We sell shop equipment from a catalogue to independent shops, libraries and showrooms. They are short of staff at the door and ask for a greeting robot: a wheeled robot without arms that meets visitors with a face on a screen, talks with them and leads them to a shelf. It runs our greeting software, written for 10.1 inch, 1280 x 800 touch screens.

It works among people who lean on it, push it and step in its way. It must turn to a visitor on any side and show its picture squarely to a seated child and a tall adult. It must find its own way and stop short of people, shelves and stairs. Anyone must be able to stop it at once, and staff must then be able to wheel it aside. Shops have no technician, so a worn battery must come out with one hand tool.

It charges on our existing dock, which has an infrared beacon and two sprung contacts, one above the other.

| Target or limit | Value |
|---|---|
| Volume | 200 a year |
| Build cost | 2,500 euros at most |
| Screen's centre above the floor | 1.05 to 1.3 m |
| Footprint | within 500 x 500 mm |
| Mass | 25 kg at most |
| Speed | at least 0.6 m/s |
| Turns round in an aisle of | 0.9 m |
| Floors (ADA) | ramps of 1:12, bevelled sills of 13 mm |
| Picture aimed up and down | at least 20 degrees each way |
| Lean on the screen's top edge | 100 N downward, no damage |
| Running time | 8 hours |
| Power at full speed | 90 W |
| Dock | 29.4 V, 2.5 A, for 25.2 V packs; contacts 55 and 69 mm above the floor; robot up to 15 mm off centre |
| Surroundings | indoors, dry, 5 to 35 °C |

# The design

**1. What the floor and the visitors ask**

I plan for 20 kg, or 196 N. A 1:12 ramp pulls back with 16 N. A visitor's 100 N on the head's top edge is the worst load on the head; a bevelled 13 mm sill is the worst below. I estimate the centre of mass 217 mm high and 111 mm behind the drive axle.

**2. Turning in an aisle: two driven wheels in front, two casters behind**

Steered wheels need room to manoeuvre. Two wheels at different speeds turn the robot on the spot, so the head needs no pan axis either. The farthest rear corner sweeps about 360 mm from the axle's middle, so a circle of 720 mm is enough.

One central caster is cheaper, but the side tipping line then passes 94 mm from the centre of mass. Two casters, 160 mm apart, make it 133 mm, or 118 mm once a turn on the spot has swung one inward.

**3. Crossing a 13 mm sill**

The 125 mm drive wheels meet the sill first. The casters are 75 mm and carry 74 N together. Against a square 13 mm edge they would need 74 × 1.16 = 86 N of push, while the tyres, with 122 N on them, grip with 61 N at friction 0.5. So an acetal runner between the casters, 5 mm above the floor, slides up first and leaves them 5 mm to climb: 74 × 0.58 = 43 N. Its own slope asks more: carrying 100 N, at friction 0.2, it needs 100 × 0.47 = 47 N, while the tyres' grip falls to 48 N.

On a 1:2 bevel each drive wheel needs 61 N × 0.45 × 62.5 mm = 1.7 N m. The gearmotor gives 1.5 rated and 4 peak. The ramp takes 0.5 N m a wheel.

Each motor is a 30 W brushed one with a 30:1 gearbox: 3,200 / 30 = 107 rpm, or 0.7 m/s. Two of them and 22 W of electronics make 82 W, which leaves 8 W for losses.

**4. Standing firm, yet taking knocks**

Soft springs under a tall body let it rock; rigid drives pass every knock to the gearboxes. So both gearmotors sit in one bent steel cradle, hinged 105 mm behind the axle and pressed down on the chassis. Each spring is squeezed from 58 to 40 mm at 5.1 N/mm, which gives 92 N. With the drives' own weight, the cradle lifts only at about 220 N on the tyres, which carry 122. The wheels can then rise 13.5 mm before rubber buffers meet the deck.

**5. Weight low, stiffness up the middle**

Chassis (6 mm), deck (4 mm) and cradle are mild steel, laser cut, and the battery hangs in the chassis. Above them stands a 40 x 40 x 2 aluminium tube. Load-bearing skins would need thick walls and put mass high up. The lean bends the tube with 13 N m. A backward push at the head's top does more, but tips the robot at about 30 N m on the tube's foot: 30,000 / 3,670 mm³ = 8 MPa, of about 65 beside the weld.

**6. A laser scanner where the column stands**

On the base ahead of the column, the scanner would stand open to shoes and bags from above. It goes under the column instead. Four steel posts, all behind the scanner's axis, carry a 6 mm bridge plate over it, and the mast stands on that. It keeps about 180 degrees of view.

**7. Skins that 200 a year can pay for**

An injection tool for an 885 mm column half, taken at 40,000 euros, adds 200 euros to each robot in the first year, and there are two halves. So column, base top and skirt are vacuum formed in ABS with 3 degrees of draft and trimmed on a router. Small shaped pieces are printed in PA12 and need no tools. Only the side caps and the speaker box are moulded, in small open-and-shut tools.

Formed edges are flexible. ABS strips behind the column's seams are bonded to each half in turn, so neither edge can be pressed in past the other.

**8. A head that people lean on**

A fixed screen can't face both a child and an adult. The head tilts 25 degrees each way, on an axis 1,090 mm high. At full tilt its estimated 0.8 kg acts at 78 mm: 0.6 N m, against the servo's rated 1 N m.

A lean is far more. Tilted forward to the stops, the front of the top edge lies 127 mm ahead of the axis: 12.7 N m, enough to strip the servo's gears. So the servo drives the steel yoke through a friction clutch. Disc springs press it with 290 to 460 N; at 0.4 on a 14 mm radius, plus 0.15 on the thrust washer's 6 mm, it slips at 1.9 to 3 N m. Then dowels stop the yoke at 28 degrees. If one dowel meets first it takes 12.7 / 0.0215 = 590 N, which bends it to about half of yield, and the bearing beside it about 680 N of its 830, or 740 N under a hand at a corner. A magnetic sensor reads the yoke itself, so the servo can bring the head back after a slip.

**9. Seeing stairs in time**

The casters lift at 9.81 × 111 / 217 = 5 m/s², so the controller brakes at 4. From 0.7 m/s, with 50 ms to react, that takes 35 + 61 = 96 mm. An infrared ranger dips 18 degrees and meets the floor 305 mm ahead of where the tyres touch it. Four cliff sensors watch the corners. Six sonars and a depth camera find what the scanner's plane misses.

**10. Energy, dock and stop**

The dock's 29.4 V means seven lithium cells in series. Five rows give 13 Ah, or 328 Wh. The average draw is 22 W plus 40 W of driving for a quarter of the time, 32 W; nine tenths of the pack last 9.2 hours.

The dock meets two plated brass strips with 41 mm of straight length. With one stop button on the column's back, a visitor in front would have to reach round the column. So there are two: one behind, 860 mm high, and one in front below the speakers, 720 mm high. Both face up, so a hand presses the robot onto its wheels. Either cuts both drives and the tilt servo, and relays then short the motors as a brake. A free-wheel switch behind opens them, so staff can push the robot.

**11. Leads that come apart where the robot does**

Battery and motor leads stay in the base. Five leads rise beside the mast through grommets and end in plugs behind the column's back. The ribs are slotted, so leads go in with their plugs on. The head's lead passes near the tilt axis, with slack.

**Making**

- Vacuum formed ABS: column halves, skirt, base top.
- Laser-cut steel, bent where needed: chassis, deck, cradle, caster bracket, bridge plate, battery tray and strap, yoke.
- Aluminium: laser-cut ribs and plates, milled neck cheeks, sawn mast.
- Turned: posts, standoffs, bushes, seats, skids, clutch hub and sleeve.
- PA12, powder printed: head, neck, scanner housing, sensor holders, dock panel, shell blocks.
- Bought: gearmotors, wheels, casters, servo, bearings, battery, computer, display, sensors, switches.

**Assembly and service**

1. Fit casters, cradle, springs, boards and standoffs to the chassis.
2. Raise the skirt from below and plug the base's leads.
3. Screw down the deck, which presses the springs by 18 mm; add base top and scanner housing.
4. Add bridge, mast, ribs, computer, camera and speakers.
5. Build the tilt drive, then the head.
6. Lay the upper leads and close the column, front half first.
7. Insert the battery from below; four screws hold its tray.

**Check against the brief**

- Cost: not costed; parts and labour must be priced before release. Formed skins, printed small parts, brushed motors and the missing pan axis serve it.
- Screen's centre: met, 1,168 mm.
- Software: the screen fits, 10.1 inch, 1280 x 800, touch; which operating system it needs must be asked of the buyer.
- Footprint: met, 448 mm over the side caps, 436 mm over the charge strips.
- Mass: 20 kg estimated, up to 25 kg with brakes and ballast; to be weighed.
- Speed: met, 0.7 m/s.
- Aisle: met, 720 mm. With the rear corners 60 mm farther back and 26 mm farther out, against tipping, it becomes about 850 mm, to be checked on the new base.
- Ramp: met on torque. Sill: not shown, as the runner's 47 N against 48 leave no margin; a flatter slope must be worked out and tested, above all on smooth floors.
- Picture: met, 25 degrees each way.
- Lean: holds by calculation in clutch, stops, bearings and mast; the yoke and the printed head are to be tested.
- Running time: 9.2 hours calculated without the brakes' coils; to be tested.
- Power: 82 W before losses and the brakes' coils; to be tested.
- Dock: heights met, 55 and 69 mm; 20 mm off centre allowed. The receiver takes 38 kHz; the buyer has yet to confirm the beacon's frequency.
- Stairs: 96 mm against 305 straight ahead; to be tested at an angle, on smooth floors and wet ramps.
- Finding its way, people and shelves: not shown; the driving software must be written, then stopping tested with both.
- Stop and wheeling aside: neither is shown yet. The freed gearmotors' drag must be measured, and stay under the 19 N at the screen that lifts the casters. A stop button is within reach in front and behind. The shorted motors hold 16 N at 0.03 m/s, so above 0.11 m/s they use all the tyres' 61 N of grip, and 20 kg stops from 0.7 m/s in 0.7² × 20 / (2 × 61) = 0.08 m. Where friction is above 111 / 217 = 0.51, so hard a stop lifts the casters, since the controller no longer limits it. The robot's 0.7² × 20 / 2 = 4.9 J are just short of the 196 × 0.0267 = 5.2 J that would topple it on the level, by an estimated centre of mass; down a 1:12 ramp 196 × 0.0183 = 3.6 J would. So the relays must short the motors through resistors that keep the casters down, and the tipping tests must include this stop, also with a hand on the head. On a 1:12 ramp stopping is missed: the shorted motors let the robot creep at up to 0.03 m/s, so before release both need spring-applied holding brakes that staff can also release without power. Their room between the motors, their coils' draw and a release within staff's reach are still to be worked out.
- Battery: met with one hex key, though the robot must be laid down. If the buyer's staff can't do that with 20 to 25 kg, it needs a tipping stand.
- Surroundings: charging is allowed with the pack at 0 to 42 °C; its warming in a 35 °C room is to be tested.

The main weakness is tipping, and standing up to a visitor's push is missed. A steady forward push at the screen of 196 × 111 / 1,168 = 19 N lifts the casters. Sideways, 196 × 118 / 1,168 = 20 N tips it, and a child pulling at the head can do either. So before release wheels and casters must stand farther apart, in the 60 mm or so of length and 52 mm of width that the footprint leaves, with ballast low in the chassis from what the brakes leave of the 5 kg of spare mass, and the casters must keep to 38% of the weight, as now, so that the tyres can still push them up the sill. Even at 25 kg, with the centre of mass then 134 mm behind the axle, 245 × 134 / 1,168 = 28 N lifts the casters, so tipping tests must show whether that is enough, and if not, a larger footprint must be agreed; the change also widens the turn and loads the casters at the sill. The runner's 5 mm of clearance will also catch on thick mats. The model doesn't have the changes needed before release yet: it still lacks the holding brakes, the resistors, the runner's flatter slope and the ballast, and its wheels and casters still stand at the closer spacing.

design.py (build123d, millimetres) builds the pieces and their assembly, and ends with product, the parts list, where each made piece names the folder of its shop programs. Its other words: bodies: what moves as one, the first standing still; joins: how the copies of a body hold; joints: a tree, each at 0 in the pose drawn; stops: copies that meet at the end of a range; rolls: how it runs on the floor; springs: their two ends; cables: drawn only; order: each copy with the way it comes from, and how far; show: about six seconds of the product at work; along: threaded on before the wire is fixed; yearly: how many are made in a year; spec: the ratings, loads, sizes and flows of such a product; drives: what moves each axis. Part 1 of 4:

FILE: design.py
"""Retail greeting robot: two driven wheels under a low base, a tapering column and a tilting screen head."""

import functools
import math
from bisect import bisect
from itertools import accumulate

from build123d import *


# Skirt and base top
DRAFT = 3
SKIRT_WALL, TOP_WALL, SEAM_GAP, SEAM_LAP = 3, 3.4, 1, 8
SEAL_T, SEAL_H, SEAL_DOWN, LEDGE_W, LEDGE_H, LEDGE_T, LEDGE_CROWN = 2, 3, 2, 18, 16, 8, 0.4
LEDGES = {0: (0.65, 0.86), 2: (0.1, 0.45, 0.8), 3: (0.15, 0.52, 0.9)}  # how far along the front, side and rear corner of the rim
SKIRT_Z, SKIRT_TOP, SKIRT_FOOT_R = 20, 165, 16
BASE_PLAN = (217, -226, 210, 55, 165)  # half width, front, rear, front and rear corner radius, at SKIRT_TOP
DISH_PLAN = (106, -135, 85, 30, 55)
TOP_FOOT_Z = 100
CREST_PLAN = (186, -180, 188, 36, 146)
# Heights at the control points of the front corner, then of the rear corner
RIM_Z = (119, 119, 146, 153, 134, 121, 119, 119)
SHOULDER_Z = (153, 153, 160, 167, 140, 122, 119, 119)
CREST_Z = (153, 153, 160, 167, 145, 128, 123, 123)
WALL_DROP = (1, 1, 1.14, 1.08, 1, 1, 1, 1)  # the wall measured plumb, which is more where the crest climbs
ARC, RUN_ON = 0.5523, (3.5, 2.4, 0.8, 0.4)  # a quarter circle's handle; those of the straights, in corner handles
SENSOR_Z, FRONT_SONAR_X = 74, 132
SIDE_SONAR_Y = -40
CAP_D, CAP_H, CAP_RIM_H, CAP_RIM_R, CAP_Y, CAP_Z = 100, 11, 3, 3.5, -121, 86
CAP_WALL, CAP_HOLE, CAP_SPIGOT_WALL, CAP_DRAFT = 2.5, 24, 1.1, 1
HORN_W, HORN_H, HORN_DEPTH, HORN_SHIFT, SONAR_D, SONAR_L = 48, 32, 10, 8, 16, 12
RANGER_W, RANGER_H = 46, 34
RANGER_DEPTH, RANGER_RISE, RANGER_DIP = 15, 4, 18  # its beam meets the floor 305 ahead of the tyres
PANEL_W, PANEL_H = 96, 56
INSET_R, INSET_PLAY, INSET_LIP, INSET_LIP_T = 4, 0.3, 3.5, 2
CONTACT_L, CONTACT_W, CONTACT_T, CONTACT_PITCH, CONTACT_ROWS = 50, 9, 4, 30, (-5, -19)
CONTACT_SEAT, CONTACT_PLINTH, TERMINAL_T, TERMINAL_REACH, TERMINAL_L = 1, 3, 0.5, 6, 8
CONTACT_POST_D, CONTACT_POST_L = 7, 11.5
REAR_SONAR_X, JACK_X, PANEL_EYE_Y, PANEL_SIDE_X, PANEL_SIDE_Y, RECEIVER_D = 36, 16.5, 15, 37, -11, 10
ROCKER_HOLE, ROCKER_GRIP, ROCKER_WELL, ROCKER_SINK, ROCKER_TABS = (13, 19.2), 2, (17, 25), 6, 7

# Chassis and deck
CHASSIS_T, CHASSIS_INSET, FLANGE_W = 6, 29, 22
CHASSIS_Z = SKIRT_Z + SKIRT_WALL
FLOOR_Z = CHASSIS_Z + CHASSIS_T
STANDOFF_D, STANDOFF_L, DECK_T = 12, 112, 4
DECK_Z = FLOOR_Z + STANDOFF_L
DECK_TOP = DECK_Z + DECK_T
DISH_Z = DECK_TOP + TOP_WALL
DECK_PLAN, DECK_WINGS, DECK_WINGS_Y = (110, -140, 84, 20, 62), (296, 74), -125
SKID_D, SKID_H, SKID_R, SKID_SEAT = 20, 5, 3, 2.5
BOARD_T, BOARD_R, BOARD_STANDOFF, BOARD_EDGE = 1.6, 3, 12, 4.5
BOARD_Z = CHASSIS_Z + BOARD_STANDOFF

# Drives, in the front corners under the base's shoulders
AXLE_Y, WHEEL_D, WHEEL_W, TRACK = -143, 125, 30, 350
AXLE_Z = WHEEL_D / 2
RIM_D, WHEEL_RECESS = 100, 8
AXLE_D, COLLAR_D, SPACER_L = 12, 16, 5
KEY_W, KEY_L, KEY_DEPTH = 4, 16, 2.5  # DIN 6885 A
MOTOR_PCD, MOTOR_PILOT, SHAFT_THREAD = 40, 24, 10
MOTOR_STEPS = [(52, 38), (50, 50), (40, 12)]  # gearbox, motor, encoder: diameter and length
WELL_W, WELL_R, TYRE_GAP = 112, 12, 4
CRADLE_T, CRADLE_TOP, CRADLE_WEB, CRADLE_EYE_R, CRADLE_NECK = 4, 97, (AXLE_Y - 34, AXLE_Y + 20), 11, 22
WHEEL_X = (TRACK - WHEEL_W) / 2
MOTOR_X = WHEEL_X - TYRE_GAP - CRADLE_T
HUB_END_X = WHEEL_X + WHEEL_W - WHEEL_RECESS
AXLE_L = HUB_END_X - 0.5 - MOTOR_X
KEY_AT = (WHEEL_X + HUB_END_X) / 2 - MOTOR_X

# Suspension: both drives swing in one cradle, which its springs hold down on the chassis with more than the robot's weight.
# So the body stands firm on its four corners, and the cradle gives only to a knock
PIVOT_Y, PIVOT_Z = AXLE_Y + 105, 42
BUMP = 7.5  # degrees: the wheels rise 13.5
PIVOT_D, PIVOT_L, PIVOT_THREAD, PIVOT_HEAD = 8, 10, 11, (13, 5.5)  # ISO 7379, M6
PIVOT_BLOCK, BLOCK_FEET = (20, 36, 25), 23
BUSH_D, BUSH_FLANGE_D, BUSH_FLANGE_T, END_PLAY = 12, 18, 2.8, 0.2
SPRING_X, SEAT_D, SEAT_T, SPIGOT_D, SPIGOT_L = 128, 38, 2, 29.5, 4.5
SPRING_D, SPRING_WIRE, SPRING_COILS, SPRING_FREE = 36, 3, 4.5, 58
BUFFER_X, BUFFER_D, BUFFER_H, BUFFER_STUD = 98, 15, 30, 6
SPRING_Z = CRADLE_TOP + SEAT_T
SPRING_FITTED = DECK_Z - SEAT_T - SPRING_Z
PIVOT_X, BUSH_L = MOTOR_X - BUSH_FLANGE_T - END_PLAY, PIVOT_L - 2 * END_PLAY

# Casters, in the rear corners, and the runner between them
CASTER_X, CASTER_Y, CASTER_D, CASTER_W, CASTER_H, CASTER_TRAIL = 80, 128, 75, 25, 100, 24
CASTER_PLATE, CASTER_PLATE_T, CASTER_HOLES, CASTER_ROOM = 60, 2.5, 46, 127
CASTER_BRACKET_T, CASTER_ARM_W, CASTER_POST_L = 6, 28, CASTER_H - FLOOR_Z
RUNNER_Y, RUNNER_L, RUNNER_T, RUNNER_SOLE, RUNNER_EAR = 117, 126, 12, 20, (12, 4)
RUNNER_SOLE_Z, RUNNER_NOSE_Z = 5, 15

# Cliff sensors, which look out under the skirt's corners, the front pair along the tyres' tracks
CLIFF_BODY, CLIFF_EARS, CLIFF_WINDOW, CLIFF_WINDOW_AT, CLIFF_WINDOW_H = (30, 13), 40, (28, 30), 35, 14
CLIFF_AIMS, CLIFF_DIP, CLIFF_RISE = ((120, -186, -65), (168, 90, 55)), 18, 10  # front and rear: x, y, and degrees from +x
CLIFF_CHEEK, CLIFF_FOOT, CLIFF_FOOT_T, CLIFF_FOOT_HOLE = 8, 14, 3, (10, -19)

# Battery, which comes out downward with its tray
BATTERY, BATTERY_Y, VOLTS = (170, 70, 78), 12, 25.2
BATTERY_BAY, BATTERY_SOCKET, BATTERY_SOCKET_AT, BATTERY_FUSE_AT = (174, 77), (16, 8, 8), (-20, -22), (20, -22)
TRAY_T, TRAY_LIP, TRAY_END_X, TRAY_EAR_W, TRAY_SCREW_PITCH, STRAP_W, STRAP_SCREW_X = 2, 20, 111, 42, 30, 22, 102
PAD_L, PAD_T, PAD_X, PAD_SQUEEZE = 30, 10, 64, 3
BATTERY_Z = CHASSIS_Z
STRAP_H = BATTERY[2] - CHASSIS_T + PAD_T - PAD_SQUEEZE

# Scanner housing, bridge and mast
HOUSING_PLAN = (70, -79, 56, 38, 12)
PLINTH_PLAN = (79, -84, 60, 8, 8)
HOUSING_H, HOUSING_WALL, PLINTH_T = 58, 1.6, 1.6
SCAN_SLOT_Z, SCAN_SLOT_H = 168, 24
HATCH, HATCH_Y = (116, 82), 8.5
SCANNER_Y, SCANNER_W, SCANNER_HOLES = -44, 56, 43
POST_D, POST_L, BRIDGE, BRIDGE_T = 16, 65, (134, 102), 6
FOOT_W, FOOT_T, FOOT_HOLES = 100, 6, 80
MAST_W, MAST_WALL, MAST_TOP = 40, 2, 1030
HARNESS_X, GROMMET_HOLE, GROMMET_BORE, GROMMET_D, GROMMET_LIP = 40, 20, 16, 24, 1.5
HARNESS_SLOT, HARNESS_SLOT_TURN, COUPLER, COUPLER_Z = 6, 55, (12, 25, 12), 285
BRIDGE_Z = DECK_TOP + POST_L
FOOT_Z = BRIDGE_Z + BRIDGE_T

# Column: z, half width, half depth
COLUMN = [(138, 86, 22), (153, 94, 31), (178, 107, 47), (210, 122, 71), (255, 134, 94), (285, 134, 102), (310, 133, 103), (340, 131, 101), (490, 120, 91),
          (640, 108, 81), (790, 96, 71), (940, 85, 61), (985, 82, 58), (1005, 80, 54), (1019, 78, 47), (1028, 75, 37), (1034, 70, 25), (1037, 63, 13), (1038, 58, 7)]
COLUMN_WALL, COLUMN_FULLNESS, COLUMN_SEAM, HEM_Z = 2.5, 2.8, 0.4, 153
STRIP_BOND, STRIP_T, STRIP_LEAN, STRIP_LEAD_IN, STRIP_L, SEAM_TAB_L = 12, 3, 4.5, 3, 64, 28
STRIP_Z, SEAM_TAB_Z = (390, 458, 526, 594, 671, 739, 807, 875), (222, 270, 302, 334, 936, 970)
NOTCH_W, NOTCH_Z, NOTCH_R = 143, 208, 7
NECKLINE_R, NECKLINE_Z = 61, 1020
SLOT_W, SLOT_H, SLOT_Z = 82, 20, 398
GRILLE_Z, GRILLE_STRAIGHT, GRILLE_RADII, GRILLE_PITCH, GRILLE_HOLE = 820, 80, (20, 27, 34, 41), 8, 3
STOP_Y, STOP_Z, STOP_HOLE = 94, 860, 22.5  # IEC 60947-5-1 panel hole
FRONT_STOP_Y, FRONT_STOP_Z = 104, 720  # its pod's lip fits between the middle block and the speaker box
POD_W, POD_H, POD_WALL, POD_RADII, POD_LIP = 52, 54, 3, (4, 20), 8
RIB_T, RIB_Z, RIB_TAB_W, RIB_TAB_H, RIB_SCREW_X, RIB_SCREW_Z = 2, (352, 630, 914), 78, 27, 30, 17
MAST_TAB_W, MAST_TAB_H, MAST_TAB_SCREW_Z, RIB_TIP_GAP = 28, 19, 12, 0.8
SHELL_BLOCK, SHELL_BLOCK_SEAT, HEAD_ROOM, BOND = (76, 14, 18), 8, 9, 0.1
REAR_DROP = 2 * RIB_SCREW_Z - RIB_T
SADDLE_Z = (490, 735)
CAMERA, CAMERA_BACK_Y, CAMERA_HOLES, CAMERA_SHELF, CAMERA_FOOT = (90, 25, 25), -65.5, 45, 19, 36
FRAME_BACK_Y, WINDOW_Y, WINDOW_T, FRAME_RIM = -91, -92, 2, 1.5  # the lenses stand 1.5 behind the window, and their 87 x 58 degrees clear the frame
SPEAKER_W, SPEAKER_HOLES, SPEAKER_CONE, SPEAKER_PITCH = 52, 42, 46, 108
BOX, BOX_R, BOX_WALL, BOX_STEP, BOX_DRAFT, BOX_LEAD_X = (94, 172), 24, 3, 3, 2, -37
BAFFLE_T, BAFFLE_GAP, GASKET_T, GASKET_GAP = 5, 8, 3, 2
BRACKET_W, MAST_SCREW_X = 62, 10

# Neck
NECK_W, NECK_DEPTH, NECK_EDGE_R, NECK_WALL, NECK_SEAT, NECK_RIB = 80, 56, 8, 2, 3, 9
NECK_Z, NECK_ROUND_Z, NECK_WAIST_Z, NECK_SCREW_Z, NECK_EYE_D = 988, 1036, 1060, 1000, 27
TILT_Z, TILT_RANGE, TILT_STOP = 1090, 25, 28
SERVO, SERVO_AXIS, SERVO_HOLES, SERVO_HOLE_TOP = (28.5, 46.5, 34), 11.25, (22, 40), 8
SERVO_HORN_D, SERVO_HORN_T, SERVO_HORN_PCD, SERVO_HORN_GAP = 20.5, 2, 16, 0.5
CHEEK_T, CHEEK_R, CHEEK_DROP, CHEEK_BOLTS, CHEEK_HOLE = 6, 23, 126, (976, 1014), 8
DRIVE_CHEEK_T, DRIVE_PAD_T, DRIVE_PAD_DROP = 4, 5, 32
CRUSH_HOLE, CRUSH_L, CHEEK_WASHER = 10, MAST_W - MAST_WALL, (15, 5.3, 2)  # DIN 7349 M5
CRUSH_SPIGOTS = (MAST_WALL + CHEEK_T - 0.5, DRIVE_CHEEK_T - 0.5)
IDLER_D, IDLER_BORE, IDLER_W, IDLER_PILOT, IDLER_FLANGE_D, IDLER_FLANGE_T, IDLER_SCREWS = 19, 10, 5, 12, 24, 3, 18  # 6800-2RS
HUB_BEARING_D, HUB_BEARING_BORE, HUB_BEARING_W, HUB_SHOULDER_D, HUB_LIP_D = 32, 25, 4, 27, 30  # 6705-2RS
STOP_PIN_D, STOP_PIN_L, STOP_PIN_R = 6, 14, 21.5
MAGNET_D, MAGNET_T, TILT_SENSOR_W = 6, 2, 16
ARM_W, ARM_T, ARM_H, ARM_DROP, ARM_PLAY = 10, 2.5, 11.6, 43, 0.1
ARM_FOOT_L, ARM_FOOT_T, ARM_SLOT_DEPTH, ARM_SCREW_AT = 40, 4, 1, -12
HORN_PIN_D, HORN_PIN_L, HORN_PIN_HEAD, HUB_FLOAT = 3, 6, (5, 2), 0.5  # shoulder screws, M2
HUB_D, HUB_L, HUB_FLANGE_T, HUB_RIM, HUB_SOCKET, LINING_T, LINING_BORE = 35, 9, 1.5, 1.5, 3, 1, 22
SLEEVE_D, SLEEVE_HEAD_D, SLEEVE_HEAD_T, SLEEVE_SINK_D, THRUST_T = 8, 14, 3, 8.96, 1  # ISO 10642 M4 head
DISCS, DISC_D, DISC_BORE, DISC_T, DISC_SPRING_H = 4, 16, 8.2, 0.6, 0.75  # DIN 2093 B 16, 1.05 high when free
YOKE_T, YOKE_R, YOKE_ROOT, YOKE_W, YOKE_TOP, YOKE_HOLES = 3, 24, (8, 36), 68, 112, 50
YOKE_X = MAST_W / 2 + CHEEK_T + 1
IDLER_STEP = YOKE_X + YOKE_T - MAST_W / 2 - CHEEK_T
HORN_X = SERVO[2] + SERVO_HORN_GAP - MAST_W / 2
HUB_X = HORN_X + SERVO_HORN_T + HUB_FLOAT
HUB_JOURNAL_L = MAST_W / 2 + DRIVE_CHEEK_T - HUB_X
SLEEVE_L = HUB_SOCKET + LINING_T + YOKE_T + THRUST_T + DISCS * DISC_SPRING_H
LEAD_Z, LEAD_HOLE, LEAD_BUSH_D = 22, 16, 18.5  # the head's lead, above the tilt axis

# Head
HEAD_W, HEAD_H, HEAD_R, HEAD_Z, FACE_Y = 250, 164, 8, 1168, -60
SCREEN_W, SCREEN_H = 217, 136
PANEL, BEZEL_LIP, BEZEL_T, HEAD_WALL = (228, 143, 4.5), 1.6, 10, 2
BACK_T, HUMP, HUMP_T, HUMP_SLOPE = 6, (170, 152), 10, 8
HEAD_SCREW_X, HEAD_SCREW_PITCH, HEAD_SEAT = 119, 72, 3
HEAD_SCREW_HOLE, HEAD_SCREW_WELL = 3.4, 5.6  # their play takes up the 0.8 by which bezel and back may differ from corner to corner
MIC_W, MIC_H, MIC_T, MIC_SEAT, MIC_PITCH, MARGIN_Y = 108, 7, 0.8, 0.5, 28, 75.7
DISPLAY_BOARD, DISPLAY_BOARD_HOLES, DISPLAY_BOARD_Y = (100, 60), (92, 52), 20
HEAD_PLUG = (12, 6, 18)  # USB-C
HEAD_RIB, LEAD_D, LEAD_CLIP_Y = 4, 4, 38
JOINT_Y = FACE_Y + BEZEL_T
PLUG_Y = JOINT_Y + BACK_T - 3.5
MOUNT_Y = JOINT_Y + BACK_T + HUMP_T

# Threads: pitch, and the clearance hole of ISO 273
PITCH = {2: 0.4, 2.5: 0.45, 3: 0.5, 4: 0.7, 5: 0.8, 6: 1}
CLEAR = {2: 2.4, 2.5: 2.9, 3: 3.4, 4: 4.5, 5: 5.5, 6: 6.6}
CLINCH_NUTS = {3: (4.2, 6.3, 1.5), 4: (5.4, 7.9, 2)}  # hole, diameter, height
RIVET_NUT_D, RIVET_NUT_HEAD, RIVET_NUT_COLLAR, RIVET_NUT_L, RIVET_NUT_PLAIN = 6, 7, 8.2, 9, 3.4  # M4, small countersunk head
STANDOFF_HOLE, LEAD_IN = 4.2, 0.5
SUNK_HOLE, SUNK_D = 5.8, 11.2  # ISO 10642 M5
THREAD_DEPTH, BLOCK_THREAD, M4_HEAD_D, EDGE, REAM_STOCK = 13, 12, 8, 0.3, 0.2
SERVO_HEAD_D, SERVO_HEAD_DEPTH, HORN_HEAD_D, HORN_HEAD_DEPTH, IDLER_LIP_D = 5, 2.8, 5.5, 4, 17

# Fits
BUSH_BORE, BUSH_SEAT_D, PILOT_HOLE, SPACER_BORE = PIVOT_D + 0.1, BUSH_D + 0.06, MOTOR_PILOT + 0.3, AXLE_D + 0.2
SLEEVE_SHANK_D, IDLER_SPIGOT_D, HUB_PILOT_D = SLEEVE_D - 0.05, IDLER_PILOT - 0.04, SERVO_HORN_D + 0.1
IDLER_SEAT_D, HUB_SEAT_D, MAGNET_SEAT_D = IDLER_D - 0.014, HUB_BEARING_D + 0.02, MAGNET_D + 0.1  # the 6800's is N7, the 6705's G7: each bearing has one tight ring
CRUSH_D, CRUSH_SPIGOT_D, HORN_PIN_HOLE = CRUSH_HOLE - 0.03, CHEEK_HOLE - 0.03, HORN_PIN_D + 0.1
IDLER_JOURNAL_D = IDLER_BORE - 0.02  # 10 f7, a slip fit in the 6800's inner ring
PIN_FIT, DRIVE_PIN_FIT = 0.03, 0.01  # the stop pins are pressed into holes reamed this much under; the drive cheek's lightly, so that the 6705's seat beside it stays round

X, Y, Z = Vector(1, 0, 0), Vector(0, 1, 0), Vector(0, 0, 1)
STANDING = (Align.CENTER, Align.CENTER, Align.MIN)
HANGING = (Align.CENTER, Align.CENTER, Align.MAX)
SIDES = (1, -1)


def mirrored(*points):
    """Each point and its twin on the other side."""
    return [(side * x, *rest) for x, *rest in points for side in SIDES]


def corners(width, height, x=0, y=0):
    return [(x + a * width / 2, y + b * height / 2) for b in SIDES for a in SIDES]


def polar(radius, degrees):
    return radius * math.cos(math.radians(degrees)), radius * math.sin(math.radians(degrees))


def bolt_circle(diameter, start=0):
    return [polar(diameter / 2, start + 90 * k) for k in range(4)]


# Where things stand on chassis and deck
SKIDS = mirrored((138, -187), (156, 118), (22, 171))
SKIRT_SCREWS = mirrored((50, -187), (176, -68), (176, 18))
STANDOFFS = mirrored((136, -100), (100, -20), (97, 43))
POSTS = mirrored((57, -25), (57, 40))
HOUSING_SCREWS = mirrored((46, -46), (34, 42))
HARNESS = mirrored((HARNESS_X, 0))
SPRINGS, BUFFERS = mirrored((SPRING_X, AXLE_Y)), mirrored((BUFFER_X, AXLE_Y))
STRAP_SCREWS = mirrored((STRAP_SCREW_X, BATTERY_Y))
TRAY_SCREWS = corners(2 * STRAP_SCREW_X, TRAY_SCREW_PITCH, 0, BATTERY_Y)
SWIVELS, CASTER_POSTS = mirrored((CASTER_X, CASTER_Y)), [*mirrored((128, 62)), (0, RUNNER_Y)]
RUNNER_SCREWS = [(0, RUNNER_Y + end * (RUNNER_L - RUNNER_EAR[0]) / 2) for end in SIDES]
PIVOT_BLOCKS = mirrored((PIVOT_X - PIVOT_BLOCK[0] / 2, PIVOT_Y))
BLOCK_SCREWS = [(x, y + end * BLOCK_FEET / 2) for x, y in PIVOT_BLOCKS for end in SIDES]
POWER_BOARD, POWER_AT = (100, 84), Pos(0, -72, BOARD_Z)
CONTROL_BOARD, CONTROL_AT = (84, 70), POWER_AT * Pos(88, 0) * Rot(0, 0, -90)
RELAY_BOARD, RELAY_AT = (84, 66), POWER_AT * Pos(-86, 0) * Rot(0, 0, 90)
DRIVER_BOARD, DRIVERS_AT = (66, 50), [Pos(at) for at in mirrored((150, 18, BOARD_Z))]
COMPUTER, COMPUTER_Z = (84, 60), 425
VENT_L, VENT_W, VENT_PITCH = 50, 6, 12

# The middle of each keyed socket, from the middle of its board
POWER_SOCKETS = {"battery": (-10, -32), "relays": (-30, -32), "computer": (42, -15), "switch": (-33, 32), "dock": (-20, 34), "jack": (-9, 34), "controller": (29, 36)}
RELAY_SOCKETS = {"power": (22, -24), "left drive": (-8, -24), "right drive": (-22, -24), "stop": (23, 27), "controller": (-2, 27)}
CONTROL_SOCKETS = {"left driver": (-22, -30), "right driver": (-4, -30), "ranger": (12, -30), "front right sonar": (24, -30),
                   "front right cliff": (37, -18), "front left sonar": (37, -6), "neck": (37, 9), "relays": (16, -19),
                   "rear left sonar": (-24, 30), "receiver": (-12, 30), "left sonar": (0, 30), "rear left cliff": (12, 30), "front left cliff": (24, 30),
                   "right sonar": (-37, -21), "rear right sonar": (-37, -11), "rear right cliff": (-37, -1), "power": (-37, 15), "computer": (-22, -20)}
DRIVER_SOCKETS = {"power": (-7, 18), "motor": (-7, -19), "control": (-27, 0), "free-wheel": (14, 18)}
COMPUTER_SOCKETS = {"upper speaker": (8, 23), "lower speaker": (24, 23), "head": (-24, 23), "camera": (24, -23), "power": (8, -23), "scanner": (-8, -23), "controller": (-24, -23)}


def seen_from_above(where, points):
    return [tuple((where * Pos(point)).position)[:2] for point in points]


CLIFFS = [Pos(side * x, y, FLOOR_Z) * Rot(0, 0, side * (aim - 90)) for x, y, aim in CLIFF_AIMS for side in SIDES]  # y runs along the beam
CLIFF_SEAT = Pos(0, 0, CLIFF_RISE) * Rot(90 - CLIFF_DIP, 0, 0)
CLIFF_SCREWS = [p for where in CLIFFS for p in seen_from_above(where, mirrored(CLIFF_FOOT_HOLE))]


def board_holes(size):
    return corners(size[0] - 2 * BOARD_EDGE, size[1] - 2 * BOARD_EDGE)


BOARDS = [(POWER_BOARD, POWER_AT), (CONTROL_BOARD, CONTROL_AT), *((DRIVER_BOARD, at) for at in DRIVERS_AT), (RELAY_BOARD, RELAY_AT)]
BOARD_SCREWS = [p for size, at in BOARDS for p in seen_from_above(at, board_holes(size))]
HEAD_SCREWS = mirrored(*((HEAD_SCREW_X, k * HEAD_SCREW_PITCH) for k in (-1, 0, 1)))
DISPLAY_SCREWS = corners(*DISPLAY_BOARD_HOLES, 0, DISPLAY_BOARD_Y)
MICS = [((k - 1.5) * MIC_PITCH, 0) for k in range(4)]


# ---------------------------------------------------------------- features that many pieces share


def place(point, axis=Z, across=None):
    """A piece's origin at point, with its z along axis and its x along across."""
    return Location(Plane(origin=point, x_dir=across or (Y if abs(axis.X) > 0.9 else X), z_dir=axis))


def level(points, z):
    return [(x, y, z) for x, y in points]


def boss(points, diameter, length, along=Z, mode=Mode.ADD):
    with Locations(*(place(p, along) for p in points)):
        Cylinder(diameter / 2, length, align=STANDING, mode=mode)


def bore(points, diameter, depth, along=Z):
    boss(points, diameter, depth, along, Mode.SUBTRACT)


def drill_depth(size, depth):
    return depth + 3 * PITCH[size]


def blind_thread(points, size, depth, along=Z):
    bore(points, size, depth, along)
    bore(points, size - PITCH[size], drill_depth(size, depth), along)


def half_section(points):
    """The face of (radius, z) points that a turned piece is revolved from."""
    with BuildSketch(Plane.XZ) as face:
        with BuildLine():
            Polyline(*points, close=True)
        make_face()
    return face.sketch


def bent_strip(plane, points, thickness, radius=None):
    """The edge of a bent sheet, from the corners of its middle line."""
    with BuildSketch(plane) as face:
        with BuildLine():
            FilletPolyline(*points, radius=(radius or thickness) + thickness / 2)
        trace(line_width=thickness)
    return face.sketch


def plan(shape, z=0, inset=0, front_r=None):
    """An outline seen from above, with one radius at the front corners and another at the rear."""
    half, front, rear, front_radius, rear_radius = shape
    with BuildSketch(Plane.XY.offset(z)) as face:
        with Locations((0, (front + rear) / 2)):
            Rectangle(2 * (half - inset), rear - front - 2 * inset)
        fillet(face.vertices().group_by(Axis.Y)[0], front_r or front_radius - inset)
        fillet(face.vertices().group_by(Axis.Y)[-1], rear_radius - inset)
    return face.sketch


def pad(width, height, radius, z=0, points=((0, 0),)):
    """Rounded rectangles at height z; slots, if the radius is half the height."""
    with BuildSketch(Plane.XY.offset(z)) as face:
        with Locations(*points):
            if 2 * radius >= height:
                SlotOverall(width, height)
            else:
                RectangleRounded(width, height, radius)
    return face.sketch


# ---------------------------------------------------------------- skin of the base


def drafted(z):
    """How far the skirt's wall at height z lies inside BASE_PLAN."""
    return (SKIRT_TOP - z) * math.tan(math.radians(DRAFT))


def handles(shape, heights, inset=lambda k: 0):
    """The eight control points of a plan's two right-hand corners, front to back, each at its own height."""
    half, front, rear, front_r, rear_r = shape
    centres = [(Vector(half - front_r, front + front_r), front_r)] * 4 + [(Vector(half - rear_r, rear - rear_r), rear_r)] * 4
    ways = [(0, -1), (ARC, -1), (1, -ARC), (1, 0), (1, 0), (1, ARC), (ARC, 1), (0, 1)]
    return [centre + Vector(way) * (radius - inset(k)) + Z * z for k, ((centre, radius), way, z) in enumerate(zip(centres, ways, heights))]


def stretches(points):
    """Eight cubic stretches right round the base; front, sides and back run on tangent from the corners."""
    def flipped(row):
        return [Vector(-p.X, p.Y, p.Z) for p in row[::-1]]

    front, side_front, side_rear, back = (points[a] + (points[a] - points[b]) * reach for (a, b), reach in zip(((0, 1), (3, 2), (4, 5), (7, 6)), RUN_ON))
    right = [points[:4], [points[3], side_front, side_rear, points[4]], points[4:]]
    return [[*flipped([front, points[0]]), front, points[0]], *right, [points[7], back, *flipped([points[7], back])], *map(flipped, right[::-1])]


def band(*rings):
    return [Face.make_bezier_surface(list(net)) for net in zip(*map(stretches, rings))]


def cap(ring):
    return Face(Wire([Edge.make_bezier(*stretch) for stretch in stretches(ring)]))


def between(first, second, part):
    return [a + (b - a) * part for a, b in zip(first, second)]


def skirt_rim(inset, z=None):
    return handles(BASE_PLAN, [z or rim for rim in RIM_Z], lambda k: drafted(RIM_Z[k]) + inset)


def top_wall(heights, wall=0):
    """A ring on the base top's drafted wall, whose rim laps inside the skirt's."""
    return handles(BASE_PLAN, heights, lambda k: SKIRT_WALL + SEAM_GAP + wall + 2 * drafted(RIM_Z[k] - SEAM_LAP) - drafted(heights[k]))


def top_rim(wall=0):
    return top_wall([rim - SEAM_LAP for rim in RIM_Z], wall)


def crown_rings(wall=0):
    """Control rings of the base top's outside or inside: up from the rim over the shoulder, then down into the dish."""
    rim, edge = top_rim(wall), top_wall([z - wall * drop for z, drop in zip(SHOULDER_Z, WALL_DROP)], wall)
    crest = handles(CREST_PLAN, [z - wall * drop for z, drop in zip(CREST_Z, WALL_DROP)], lambda k: wall / 4 * (CREST_Z[k] < DISH_Z))
    floor, around = (handles(shape, [DISH_Z - wall] * 8) for shape in (DISH_PLAN, CREST_PLAN))
    return [rim, between(rim, edge, 0.6), between(crest, edge, 0.6), crest], [crest, between(crest, edge, -0.5), between(floor, around, 0.35), floor]


def crown(wall=0):
    shoulder, dish = crown_rings(wall)
    return [*band(*shoulder), *band(*dish), cap(dish[-1])]


def tub(wall=0):
    """The skirt as one solid, or the room that a wall leaves inside it."""
    with BuildPart() as body:
        extrude(plan(BASE_PLAN, SKIRT_TOP, wall), SKIRT_Z + wall - SKIRT_TOP, taper=DRAFT)
        fillet(body.edges().group_by(Axis.Z)[0], SKIRT_FOOT_R - wall)
    return body.part


def on_skirt(turn, along, spin=0):
    """A place on the skirt's outside at sensor height, z outward and y up: turn 0 is the front, 90 the side at +x."""
    reach = {0: -BASE_PLAN[1], 180: BASE_PLAN[2]}.get(turn, BASE_PLAN[0]) - drafted(SENSOR_Z)
    return Rot(0, 0, turn) * Pos(along, -reach, SENSOR_Z) * Rot(90 + DRAFT, 0, 0) * Rot(0, 0, spin)


HORN_PLACES = [on_skirt(0, FRONT_SONAR_X), on_skirt(0, -FRONT_SONAR_X, 180), on_skirt(90, SIDE_SONAR_Y, 180), on_skirt(-90, -SIDE_SONAR_Y)]
RANGER_PLACE, PANEL_PLACE = on_skirt(0, 0), on_skirt(180, 0)
CAP_PLACES = [on_skirt(90 * side, side * CAP_Y) * Pos(0, CAP_Z - SENSOR_Z) for side in SIDES]


def floor_bays():
    """The middle of the skirt's floor, and a bay for each tyre."""
    return [plan(BASE_PLAN, 0, CHASSIS_INSET + FLANGE_W), *pad(WHEEL_W + 2 * TYRE_GAP, WELL_W, WELL_R, 0, mirrored((TRACK / 2, AXLE_Y))).faces()]


def floor_opening():
    """The opening in the skirt's floor, which leaves a flange under the chassis."""
    with BuildSketch() as face:
        add(floor_bays())
        with Locations(*SWIVELS):
            Circle(CASTER_ROOM / 2)
        with Locations((0, RUNNER_Y)):
            SlotCenterToCenter(RUNNER_L, RUNNER_T + 4, rotation=90)
    return face.sketch


def cliff_windows():
    """The ways for the cliff sensors' beams, just outside the chassis"""
    return [where * pad(*CLIFF_WINDOW, 5.5, SKIRT_Z - FLOOR_Z, [(0, CLIFF_WINDOW_AT)]).face() for where in CLIFFS]


def skirt_windows():
    """The openings for the insets, which run level through the leaning wall."""
    def upright(where):
        wall = Plane(where)
        return Location(Plane(wall.origin, wall.x_dir, (wall.z_dir.X, wall.z_dir.Y, 0)))

    sizes = [*((where, HORN_W, HORN_H, HORN_H) for where in HORN_PLACES), (RANGER_PLACE, RANGER_W, RANGER_H, INSET_R), (PANEL_PLACE, PANEL_W, PANEL_H, INSET_R),
             *((where, CAP_HOLE, CAP_HOLE, CAP_HOLE) for where in CAP_PLACES)]
    return [upright(where) * pad(*size).face() for where, *size in sizes]


def make_skirt():
    inner, outer, inner_top, outer_top = skirt_rim(12), skirt_rim(-9), skirt_rim(12, SKIRT_TOP + 10), skirt_rim(-9, SKIRT_TOP + 20)
    above_rim = Solid(Shell([cap(inner_top), *band(inner_top, inner), *band(inner, outer), *band(outer, outer_top), cap(outer_top)]))
    with BuildPart() as skirt:
        add(tub())
        add(tub(SKIRT_WALL), mode=Mode.SUBTRACT)
        add(above_rim, mode=Mode.SUBTRACT)
        extrude(floor_opening(), SKIRT_Z + SKIRT_FOOT_R, mode=Mode.SUBTRACT)
        extrude(cliff_windows(), CLIFF_WINDOW_H, both=True, mode=Mode.SUBTRACT)
        bore(level(SKIDS + SKIRT_SCREWS, SKIRT_Z), 5, SKIRT_WALL)
        extrude(skirt_windows(), 2 * SKIRT_WALL, both=True, mode=Mode.SUBTRACT)
    return skirt.part


def cap_section(wall=0):
    """Half the side cap's section as one face, or the room that a wall leaves under it."""
    foot, top = CAP_D / 2 - wall, (0, CAP_H - wall)
    brim = (foot - CAP_RIM_H * math.tan(math.radians(DRAFT)), CAP_RIM_H - 0.7 * wall)
    with BuildSketch(Plane.XZ) as face:
        with BuildLine():
            Polyline(top, (0, 0), (foot, 0), brim)
            TangentArc(top, brim, tangent=(1, 0))
        make_face()
        fillet(face.vertices().sort_by_distance(brim)[0], CAP_RIM_R - wall)
    return face.sketch


def cap_shell():
    """Half the section of the side cap's wall, with the ring that centres it in the skirt"""
    outer, height = CAP_HOLE / 2 - INSET_PLAY, CAP_H - CAP_WALL
    inner, lean = outer - CAP_SPIGOT_WALL, (height + SKIRT_WALL) * math.tan(math.radians(CAP_DRAFT))
    face = cap_section() - cap_section(CAP_WALL) + half_section([(inner, -SKIRT_WALL), (outer, -SKIRT_WALL), (outer + lean, height), (inner - lean, height)])
    return face.face().fillet_2d(CAP_WALL / 4, face.vertices().sort_by_distance((outer, 0, height))[:2])


def make_side_cap():
    """The shallow dome on the skirt's side, over each wheel. z = 0 is the skirt's outside, to which its rim is solvent-welded."""
    with BuildPart() as dome:
        revolve(cap_shell(), Axis.Z)
    return dome.part


def top_openings():
    with BuildSketch() as face:
        with Locations((0, SCANNER_Y)):
            RectangleRounded(SCANNER_W + 4, SCANNER_W + 4, 6)
        for points, diameter in ((POSTS, POST_D + 1), (HARNESS, GROMMET_D + 2), (HOUSING_SCREWS, 5)):
            with Locations(*points):
                Circle(diameter / 2)
    return face.sketch


def make_base_top():
    with BuildPart() as top:
        add(Solid(Shell([*crown(), *crown(TOP_WALL), *band(top_rim(), top_rim(TOP_WALL))])))
        extrude(top_openings(), SKIRT_TOP, mode=Mode.SUBTRACT)
    return top.part


def under_rim(stretch, part, side):
    """A ledge's place on the skirt's inside, under the base top's rim, with z inward; in the rear corners it bridges the wall's curve."""
    edge, lean = Edge.make_bezier(*stretches(top_rim())[stretch]), math.tan(math.radians(DRAFT))
    point, along = (Vector(side * v.X, v.Y, v.Z) for v in (edge @ part, (edge % part) * side))
    inward, off_wall = Z.cross(along).normalized(), BOND + (stretch == 3) * LEDGE_W ** 2 / 8 / BASE_PLAN[4]
    axis = inward + along.cross(inward) * lean
    return place(point + inward * (off_wall - SEAM_GAP) - Z * (BOND + (SEAM_GAP + TOP_WALL) * lean), axis, -along)


def make_rim_ledge():
    """Solvent-welded inside the skirt; the base top's rim stands on its crown"""
    left, right = mirrored((LEDGE_W / 2, -LEDGE_CROWN))
    with BuildPart() as ledge:
        with BuildSketch() as outline:
            with BuildLine():
                Polyline(left, *mirrored((LEDGE_W / 2, -LEDGE_H)), right)
                ThreePointArc(right, (0, 0), left)
            make_face()
            fillet(outline.vertices(), 1.5)
        extrude(amount=LEDGE_T)
    return ledge.part


def make_seam_seal():
    """As it lies round the inside of the skirt, before the base top squeezes it"""
    def ring(down, inward):
        return handles(BASE_PLAN, [rim - down for rim in RIM_Z], lambda k: drafted(RIM_Z[k] - down) + SKIRT_WALL + inward)

    rings = [ring(SEAL_DOWN + down, inward) for down, inward in ((SEAL_H, 0), (0, 0), (0, SEAL_T), (SEAL_H, SEAL_T))]
    with BuildPart() as seal:
        add(Solid(Shell([face for k in range(4) for face in band(rings[k - 1], rings[k])])))
    return seal.part


def make_scanner_housing():
    with BuildPart() as housing:
        extrude(plan(PLINTH_PLAN), PLINTH_T)
        chamfer(housing.edges().group_by(Axis.Z)[-1], LEAD_IN)
        extrude(plan(HOUSING_PLAN), HOUSING_H)
        fillet(housing.edges().group_by(Axis.Z)[-1], 6)
        with BuildPart(mode=Mode.SUBTRACT) as room:
            extrude(plan(HOUSING_PLAN, PLINTH_T, HOUSING_WALL), HOUSING_H - PLINTH_T - HOUSING_WALL)
            fillet(room.edges().group_by(Axis.Z)[-1], 6 - HOUSING_WALL)
        with BuildSketch(Plane.YZ):  # the beam's slot, open to behind the scanner's axis
            with Locations((SCANNER_Y + 8, SCAN_SLOT_Z - DISH_Z)):
                RectangleRounded(SCANNER_W, SCAN_SLOT_H, 4, align=(Align.MAX, Align.MIN))
        extrude(amount=PLINTH_PLAN[0], both=True, mode=Mode.SUBTRACT)
        extrude(pad(SCANNER_W + 2, SCANNER_W + 2, 5, points=[(0, SCANNER_Y)]), PLINTH_T, mode=Mode.SUBTRACT)
        extrude(pad(*HATCH, 8, HOUSING_H, [(0, HATCH_Y)]), -HOUSING_WALL, mode=Mode.SUBTRACT)  # the bridge plate covers it
        bore(level(POSTS, 0), POST_D + 0.8, HOUSING_H)
        bore(level(HARNESS, 0), GROMMET_D + 2, PLINTH_T)
        bore(level(HOUSING_SCREWS, 0), CLEAR[4], PLINTH_T)
        bore(level(HOUSING_SCREWS, PLINTH_T), HEAD_ROOM + 1, HOUSING_H)
    return housing.part


# ---------------------------------------------------------------- skin of the column


def section(z, half_w, half_d):
    """The column's outline at height z: two full arches that lean in from the seam by the draft."""
    edges, power, lean = [], 2 / COLUMN_FULLNESS, half_d * math.tan(math.radians(DRAFT))
    turns = [k * math.pi / 400 for k in range(401)]
    rise = [math.sin(t) ** power if 0 < k < 400 else 0 for k, t in enumerate(turns)]
    for deep in (half_d, -half_d):
        fine = [Vector((half_w - lean * r) * math.copysign(abs(math.cos(t)) ** power, math.cos(t)), deep * r, z) for t, r in zip(turns, rise)]
        run = [0, *accumulate((b - a).length for a, b in zip(fine, fine[1:]))]
        spots = [(bisect(run, s := run[-1] * k / 12) - 1, s) for k in range(1, 12)]
        points = [fine[0], *(fine[i] + (fine[i + 1] - fine[i]) * ((s - run[i]) / (run[i + 1] - run[i])) for i, s in spots), fine[-1]]
        ways = [Vector(-lean, way * deep, 0).normalized() * (run[-1] / 12) for way in SIDES]
        edges.append(Edge.make_spline(points, ways, parameters=list(range(13)), scale=False))
    return Wire(edges)


def even(rows, step):
    """Rows at even steps, on curves that pass through the given ones and never overshoot them."""
    steps = [math.hypot(b[0] - a[0], max(abs(v - u) for u, v in zip(a[1:], b[1:]))) for a, b in zip(rows, rows[1:])]
    rates = [[(v - u) / h for u, v in zip(a, b)] for a, b, h in zip(rows, rows[1:], steps)]
    slopes = [rates[0], *([2 * p * q / (p + q) if p * q > 0 else 0 for p, q in zip(a, b)] for a, b in zip(rates, rates[1:])), rates[-1]]
    out, count = [], round(sum(steps) / step)
    for i in range(count):
        s, k = i * sum(steps) / (count - 1), 0
        while k < len(steps) - 1 and s > steps[k]:
            s, k = s - steps[k], k + 1
        t, h = s / steps[k], steps[k]
        out.append([(1 + 2 * t) * (1 - t) ** 2 * a + t * (1 - t) ** 2 * h * p + t * t * (3 - 2 * t) * b + t * t * (t - 1) * h * q
                    for a, b, p, q in zip(rows[k], rows[k + 1], slopes[k], slopes[k + 1])])
    return out


def column_at(z):
    """Half width and half depth of the column at height z."""
    a, b = next((a, b) for a, b in zip(COLUMN, COLUMN[1:]) if a[0] <= z < b[0])
    return [u + (v - u) * (z - a[0]) / (b[0] - a[0]) for u, v in zip(a[1:], b[1:])]


@functools.cache
def column_body(wall=0):
    """The column as one solid, or the room that a wall leaves inside it."""
    rows, wires = even(COLUMN, 16), []
    for k, (z, half_w, half_d) in enumerate(rows):
        a, b = rows[max(k - 1, 0)], rows[min(k + 1, len(rows) - 1)]
        flares = [math.atan2(b[i] - a[i], b[0] - a[0]) for i in (1, 2)]
        lift = wall * math.sin(sum(flares) / 2)
        in_w, in_d = ((wall - lift * math.sin(flare)) / math.cos(flare) for flare in flares)
        wires.append(section(z + lift, half_w - in_w, half_d - in_d))
    return Solid.make_loft(wires)


def column_cutouts():
    """The notch for the scanner housing and the neckline, seen from the front."""
    with BuildSketch(Plane.XZ) as face:
        with Locations((0, NOTCH_Z)):
            RectangleRounded(NOTCH_W, NOTCH_Z / 2, NOTCH_R, align=(Align.CENTER, Align.MAX))
        with Locations((0, NECKLINE_Z + NECKLINE_R)):
            Circle(NECKLINE_R)
    return face.sketch


@functools.cache
def column_half():
    """The trimmed shell that front and back share; it faces -y."""
    with BuildPart() as shell:
        add(column_body())
        add(column_body(COLUMN_WALL), mode=Mode.SUBTRACT)
        with Locations((0, -COLUMN_SEAM / 2, HEM_Z)):
            Box(2 * BASE_PLAN[0], BASE_PLAN[0], MAST_TOP, align=(Align.CENTER, Align.MAX, Align.MIN), mode=Mode.INTERSECT)
        extrude(column_cutouts(), BASE_PLAN[0], mode=Mode.SUBTRACT)
    return shell.part


def grille_holes():
    """Oval rings of holes round a plain island, as (x, z)."""
    points = []
    for radius in GRILLE_RADII:
        count = round(math.pi * radius / GRILLE_PITCH)
        half = [(radius, k * GRILLE_PITCH - GRILLE_STRAIGHT / 2) for k in range(GRILLE_STRAIGHT // GRILLE_PITCH)]
        half += [(x, z + GRILLE_STRAIGHT / 2) for x, z in (polar(radius, 180 * k / count) for k in range(count))]
        points += [(side * x, GRILLE_Z + side * z) for side in SIDES for x, z in half]
    return points


SHELL_SCREWS = mirrored(*((RIB_SCREW_X, z + RIB_SCREW_Z - REAR_DROP) for z in RIB_Z))


def make_column_front():
    with BuildPart() as front:
        add(column_half())
        with BuildSketch(Plane.XZ.offset(MAST_W)):
            with Locations((0, SLOT_Z)):
                SlotOverall(SLOT_W, SLOT_H)
            with Locations(*grille_holes()):
                Circle(GRILLE_HOLE / 2)
        extrude(amount=2 * MAST_W, mode=Mode.SUBTRACT)
        extrude(pod_outline(INSET_PLAY, FRONT_STOP_Z), FRONT_STOP_Y, mode=Mode.SUBTRACT)
    return front.part


def strip_outline():
    """A seam strip's section, with y inward: a ridge under the seam, the bonded flank toward +x, and the lap with its lead-in."""
    lean, land = math.tan(math.radians(STRIP_LEAN)), SEAM_LAP - STRIP_LEAD_IN
    return [(0, 0), (STRIP_BOND, STRIP_BOND * lean), (STRIP_BOND, STRIP_T), (-SEAM_LAP, STRIP_T), (-SEAM_LAP, STRIP_T / 2), (-land, land * lean)]


def seam_strip(length):
    """Bonded inside one half of the column, it laps under the other's edge. The halves take turns, so that neither edge can pass the other"""
    with BuildPart() as strip:
        with BuildSketch():
            Polygon(*strip_outline(), align=None)
        extrude(amount=length / 2, both=True)
    return strip.part


def make_seam_strip():
    return seam_strip(STRIP_L)


def make_seam_tab():
    """A short length, for where the seam curves."""
    return seam_strip(SEAM_TAB_L)


def on_seam(heights, length):
    """The strips' places inside both seams, bonded to the front half and the back one in turn."""
    seam, places = even(COLUMN, 0.5), []
    for k, z in enumerate(heights):
        middle = bisect(seam, [z])
        (low, low_w, _), (_, half_w, half_d), (high, high_w, _) = (seam[middle + end * length] for end in (-1, 0, 1))
        curl = half_w * (STRIP_BOND / (half_d - COLUMN_WALL)) ** COLUMN_FULLNESS / COLUMN_FULLNESS - STRIP_BOND * math.radians(STRIP_LEAN - DRAFT)
        for side in SIDES:
            inward, bonded = Vector(side * (low - high), 0, high_w - low_w).normalized(), -Y * SIDES[k % 2]
            ridge = Vector(side * (low_w + high_w), 0, low + high) / 2 + inward * (COLUMN_WALL + BOND + max(curl, 0))
            places.append(place(ridge, bonded.cross(inward), bonded))
    return places


def pod_outline(grow, z=STOP_Z):
    """A stop button's pod, seen through the column's wall."""
    with BuildSketch(Plane.XZ) as face:
        with Locations((0, z - POD_H / 2)):
            Rectangle(POD_W + 2 * grow, POD_H + 2 * grow)
        for end, radius in zip((-1, 0), POD_RADII):
            fillet(face.vertices().group_by(Axis.Y)[end], radius + grow)
    return face.sketch


def make_column_back():
    with BuildPart() as back:
        add(column_half())
        with BuildSketch(Plane.XZ.offset(MAST_W)):
            with Locations(*SHELL_SCREWS):
                Circle(HEAD_ROOM / 2)
        extrude(amount=2 * MAST_W, mode=Mode.SUBTRACT)
        extrude(pod_outline(INSET_PLAY), STOP_Y, mode=Mode.SUBTRACT)
    return back.part


def pod_body(y, z, wall=0):
    with BuildPart() as body:
        with BuildSketch(Plane.XY.offset(z - wall)):
            SlotCenterPoint((0, y / 2), (0, y), POD_W - 2 * wall)
        extrude(amount=2 * wall - POD_H)
        for end, radius in zip((-1, 0), POD_RADII):
            fillet(body.edges().group_by(Axis.Z)[end], radius - wall)
    return body.part

def button_pod(y, z):
    """It turns a stop button upward, so that a hand presses the robot onto its wheels; its lip is bonded inside the column's wall"""
    inside = Pos(0, -BOND) * column_body(COLUMN_WALL)
    with BuildPart() as pod:
        extrude(pod_outline(POD_LIP, z), -y)
        add(inside, mode=Mode.INTERSECT)
        add(pod_body(y, z))
        add(Pos(0, -POD_WALL) * inside, mode=Mode.SUBTRACT)
        add(pod_body(y, z, POD_WALL), mode=Mode.SUBTRACT)
        bore([(0, y, z)], STOP_HOLE, POD_WALL, -Z)
    return pod.part


def make_stop_pod():
    return button_pod(STOP_Y, STOP_Z)


def make_front_pod():
    """Like the one behind, it is drawn toward +y."""
    return button_pod(FRONT_STOP_Y, FRONT_STOP_Z)


# ---------------------------------------------------------------- skin of neck and head


def neck_body(wall=0):
    """The neck as one solid, or the room inside it: round in the collar, then flatter, with a barrel about the tilt axis."""
    width, depth, edge = NECK_W - 2 * wall, NECK_DEPTH - 2 * wall, NECK_EDGE_R - wall
    with BuildPart() as body:
        extrude(pad(width, width, width / 2 - 0.5, NECK_Z), NECK_ROUND_Z - NECK_Z)
        loft([pad(width, width, width / 2 - 0.5, NECK_ROUND_Z), pad(width, depth, edge, NECK_WAIST_Z)], ruled=True)
        extrude(pad(width, depth, edge, NECK_WAIST_Z), TILT_Z - NECK_WAIST_Z)
        with BuildSketch(Plane.XY.offset(TILT_Z)):
            RectangleRounded(width, depth, edge)
            Rectangle(width, depth, align=(Align.CENTER, Align.MIN), mode=Mode.INTERSECT)
        revolve(axis=Axis((0, 0, TILT_Z), X), revolution_arc=180)
    return body.part


def neck_half(side):
    """One half of the neck, -1 in front; the rear half's tongues close the eyes through which clutch and idler pin are fitted."""
    screws = mirrored((MAST_SCREW_X, side * MAST_W / 2, NECK_SCREW_Z))
    with BuildPart() as half:
        add(neck_body())
        with BuildPart(mode=Mode.SUBTRACT):
            add(neck_body(NECK_WALL))
            bore(screws, HEAD_ROOM + 4, NECK_W / 2, Y * side)
            with Locations(*mirrored((YOKE_X + YOKE_T + 1 + NECK_EDGE_R, NECK_RIB - NECK_DEPTH / 2, NECK_ROUND_Z))):  # ribs beside the slots
                Box(2 * NECK_EDGE_R, NECK_DEPTH, TILT_Z - NECK_ROUND_Z, align=(Align.CENTER, Align.MAX, Align.MIN), mode=Mode.SUBTRACT)
        bore(screws, CLEAR[4], NECK_W / 2, Y * side)
        bore([Vector(p) + Y * side * NECK_SEAT for p in screws], HEAD_ROOM, NECK_W / 2, Y * side)
        with Locations(*mirrored((YOKE_X + YOKE_T / 2, NECK_DEPTH / 4, TILT_Z - YOKE_R - 1))):  # slots for the yoke's arms, from stop to stop
            Box(YOKE_T + 2, NECK_DEPTH, NECK_DEPTH, align=(Align.CENTER, Align.MAX, Align.MIN), mode=Mode.SUBTRACT)
        with Locations((0, -4, TILT_Z - 8)):  # way for the head's lead
            Box(LEAD_HOLE, NECK_DEPTH, NECK_DEPTH, align=(Align.CENTER, Align.MAX, Align.MIN), mode=Mode.SUBTRACT)
        with BuildSketch(Plane.YZ):
            with Locations((side * (NECK_W / 2 + 0.15), TILT_Z - NECK_W / 2)):
                Rectangle(NECK_W, 2 * NECK_W)
            with Locations((0, TILT_Z)):
                Circle(NECK_EYE_D / 2 - 0.15 * side, mode=Mode.ADD if side > 0 else Mode.SUBTRACT)
        extrude(amount=NECK_W, both=True, mode=Mode.INTERSECT)
    return half.part


def make_neck_front():
    return neck_half(-1)


def make_neck_back():
    return neck_half(1)


def make_bezel():
    """z = 0 is the joint with the head's back, and the face looks along +z."""
    inside = BEZEL_T - BEZEL_LIP
    with BuildPart() as bezel:
        extrude(pad(HEAD_W, HEAD_H, HEAD_R), BEZEL_T)
        fillet(bezel.edges().group_by(Axis.Z)[-1], 1.5)
        extrude(pad(HEAD_W - 2 * HEAD_WALL, HEAD_H - 2 * HEAD_WALL, HEAD_R - HEAD_WALL), inside, mode=Mode.SUBTRACT)
        extrude(pad(9.2, 10, 1, points=HEAD_SCREWS), inside)  # the screw bosses also locate the panel
        bore(level(HEAD_SCREWS, 0), 3.5, inside - 0.4)
        extrude(pad(SCREEN_W + 0.6, SCREEN_H + 0.6, 1), BEZEL_T, mode=Mode.SUBTRACT)
        extrude(pad(MIC_W + 0.6, MIC_H + 0.6, MIC_H, BEZEL_T, [(0, -MARGIN_Y)]), -MIC_SEAT, mode=Mode.SUBTRACT)
        bore([(x, -MARGIN_Y, 0) for x, _ in MICS], 2, BEZEL_T)
        bore([(0, MARGIN_Y, 0)], 5, BEZEL_T)  # face camera
    return bezel.part


def make_head_back():
    """z = 0 is the joint with the bezel, and the yoke's seat looks along +z"""
    top, inner = BACK_T + HUMP_T, BACK_T - HEAD_WALL
    with BuildPart() as back:
        extrude(pad(HEAD_W, HEAD_H, HEAD_R), BACK_T)
        fillet(back.edges().group_by(Axis.Z)[-1], 3)
        loft([pad(*HUMP, 20, BACK_T), pad(*(v - 2 * HUMP_SLOPE for v in HUMP), 20 - HUMP_SLOPE, top)])
        fillet(back.edges().group_by(Axis.Z)[-1], 3)
        extrude(pad(HEAD_W - 2 * HEAD_WALL, HEAD_H - 2 * HEAD_WALL, HEAD_R - HEAD_WALL), inner, mode=Mode.SUBTRACT)
        loft([pad(*(v - 2 for v in HUMP), 19, inner), pad(*(v - 2 - 2 * HUMP_SLOPE for v in HUMP), 19 - HUMP_SLOPE, top - HEAD_WALL)], mode=Mode.SUBTRACT)
        extrude(pad(9.2, 10, 1, points=HEAD_SCREWS), inner)
        tongues = corners(HEAD_W - 2 * HEAD_WALL - 2.2, HEAD_SCREW_PITCH)
        extrude(pad(3, 30, 0.5, points=tongues), inner)
        extrude(pad(1.6, 30, 0.5, points=tongues), -2)
        bore(level(HEAD_SCREWS, 0), HEAD_SCREW_HOLE, BACK_T)
        bore(level(HEAD_SCREWS, HEAD_SEAT), HEAD_SCREW_WELL, BACK_T)
        boss(level(corners(YOKE_HOLES, YOKE_HOLES), top - 8), 10, 8)
        with BuildSketch(*(Plane.YZ.offset(side * YOKE_HOLES / 2) for side in SIDES)):  # ribs from the bosses to the hump's slopes
            with Locations((0, BACK_T + 1)):
                Trapezoid(HUMP[1] - 4, HUMP_T - 2, math.degrees(math.atan2(HUMP_T, HUMP_SLOPE)), align=(Align.CENTER, Align.MIN))
        extrude(amount=HEAD_RIB / 2, both=True)
        bore(level(corners(YOKE_HOLES, YOKE_HOLES), 0), 5, top)
        with BuildSketch(Plane.XZ.offset(LEAD_CLIP_Y)):  # a clip takes the lead's pull off its plug
            with Locations((0, -1)):
                Rectangle(2 * LEAD_D, top, align=(Align.CENTER, Align.MIN))
                Rectangle(0.8 * LEAD_D, 2 * LEAD_D, mode=Mode.SUBTRACT)
            with Locations((0, PLUG_Y - JOINT_Y)):
                Circle(LEAD_D / 2, mode=Mode.SUBTRACT)
        extrude(amount=LEAD_D)
        boss(level(DISPLAY_SCREWS, BACK_T), 6, HUMP_T - 1)
        bore(level(DISPLAY_SCREWS, BACK_T), 1.7, 7)
        boss([(0, TILT_Z + LEAD_Z - HEAD_Z, top - 1)], LEAD_BUSH_D, YOKE_T + 1.5)  # keeps the lead off the yoke's edge
        bore([(0, TILT_Z + LEAD_Z - HEAD_Z, 0)], LEAD_HOLE, 2 * top)
        extrude(pad(22, 2.5, 2, points=mirrored(*((100, 40 + 7 * k) for k in range(4)))), BACK_T, mode=Mode.SUBTRACT)
    return back.part


# ---------------------------------------------------------------- insets of the skirt and the column; z = 0 is the skirt's outside


def inset(width, height, radius):
    """A spigot that fills an opening of the skirt, and a lip that is bonded behind it."""
    extrude(pad(width - 2 * INSET_PLAY, height - 2 * INSET_PLAY, radius - INSET_PLAY), -SKIRT_WALL)
    extrude(pad(width + 2 * INSET_LIP, height + 2 * INSET_LIP, radius + INSET_LIP, -SKIRT_WALL), -INSET_LIP_T)


INSET_BACK = -SKIRT_WALL - INSET_LIP_T
RANGER_EYES, RANGER_EYE, RANGER_SCREWS = mirrored((9, 0)), (13, 20), mirrored((27, 0))
PANEL_SONARS, PANEL_ROCKERS = mirrored((REAR_SONAR_X, PANEL_EYE_Y)), mirrored((PANEL_SIDE_X, PANEL_SIDE_Y))
RANGER_SEAT = Pos(0, RANGER_RISE, -RANGER_DEPTH) * Rot(RANGER_DIP - DRAFT, 0, 0)
CONTACT_SCREWS = mirrored(*((CONTACT_PITCH / 2, y) for y in CONTACT_ROWS))
CONTACTS = [(0, y, CONTACT_PLINTH + (CONTACT_ROWS[0] - y) * math.tan(math.radians(DRAFT))) for y in CONTACT_ROWS]  # one plumb over the other


def make_sonar_horn():
    throat = [(-HORN_SHIFT, 0)]
    with BuildPart() as horn:
        inset(HORN_W, HORN_H, HORN_H)
        loft([pad(HORN_W - 4, HORN_H, HORN_H, INSET_BACK), pad(SONAR_D + 10, SONAR_D + 8, HORN_H, -HORN_DEPTH - 2, throat)])
        boss(level(throat, -HORN_DEPTH), SONAR_D + 5, SONAR_L - 2, -Z)
        loft([pad(HORN_W - 4, HORN_H - 4, HORN_H), pad(SONAR_D + 4, SONAR_D + 2, HORN_H, -HORN_DEPTH, throat)], mode=Mode.SUBTRACT)
        bore(level(throat, 0), SONAR_D + 0.3, HORN_DEPTH + SONAR_L, -Z)
    return horn.part
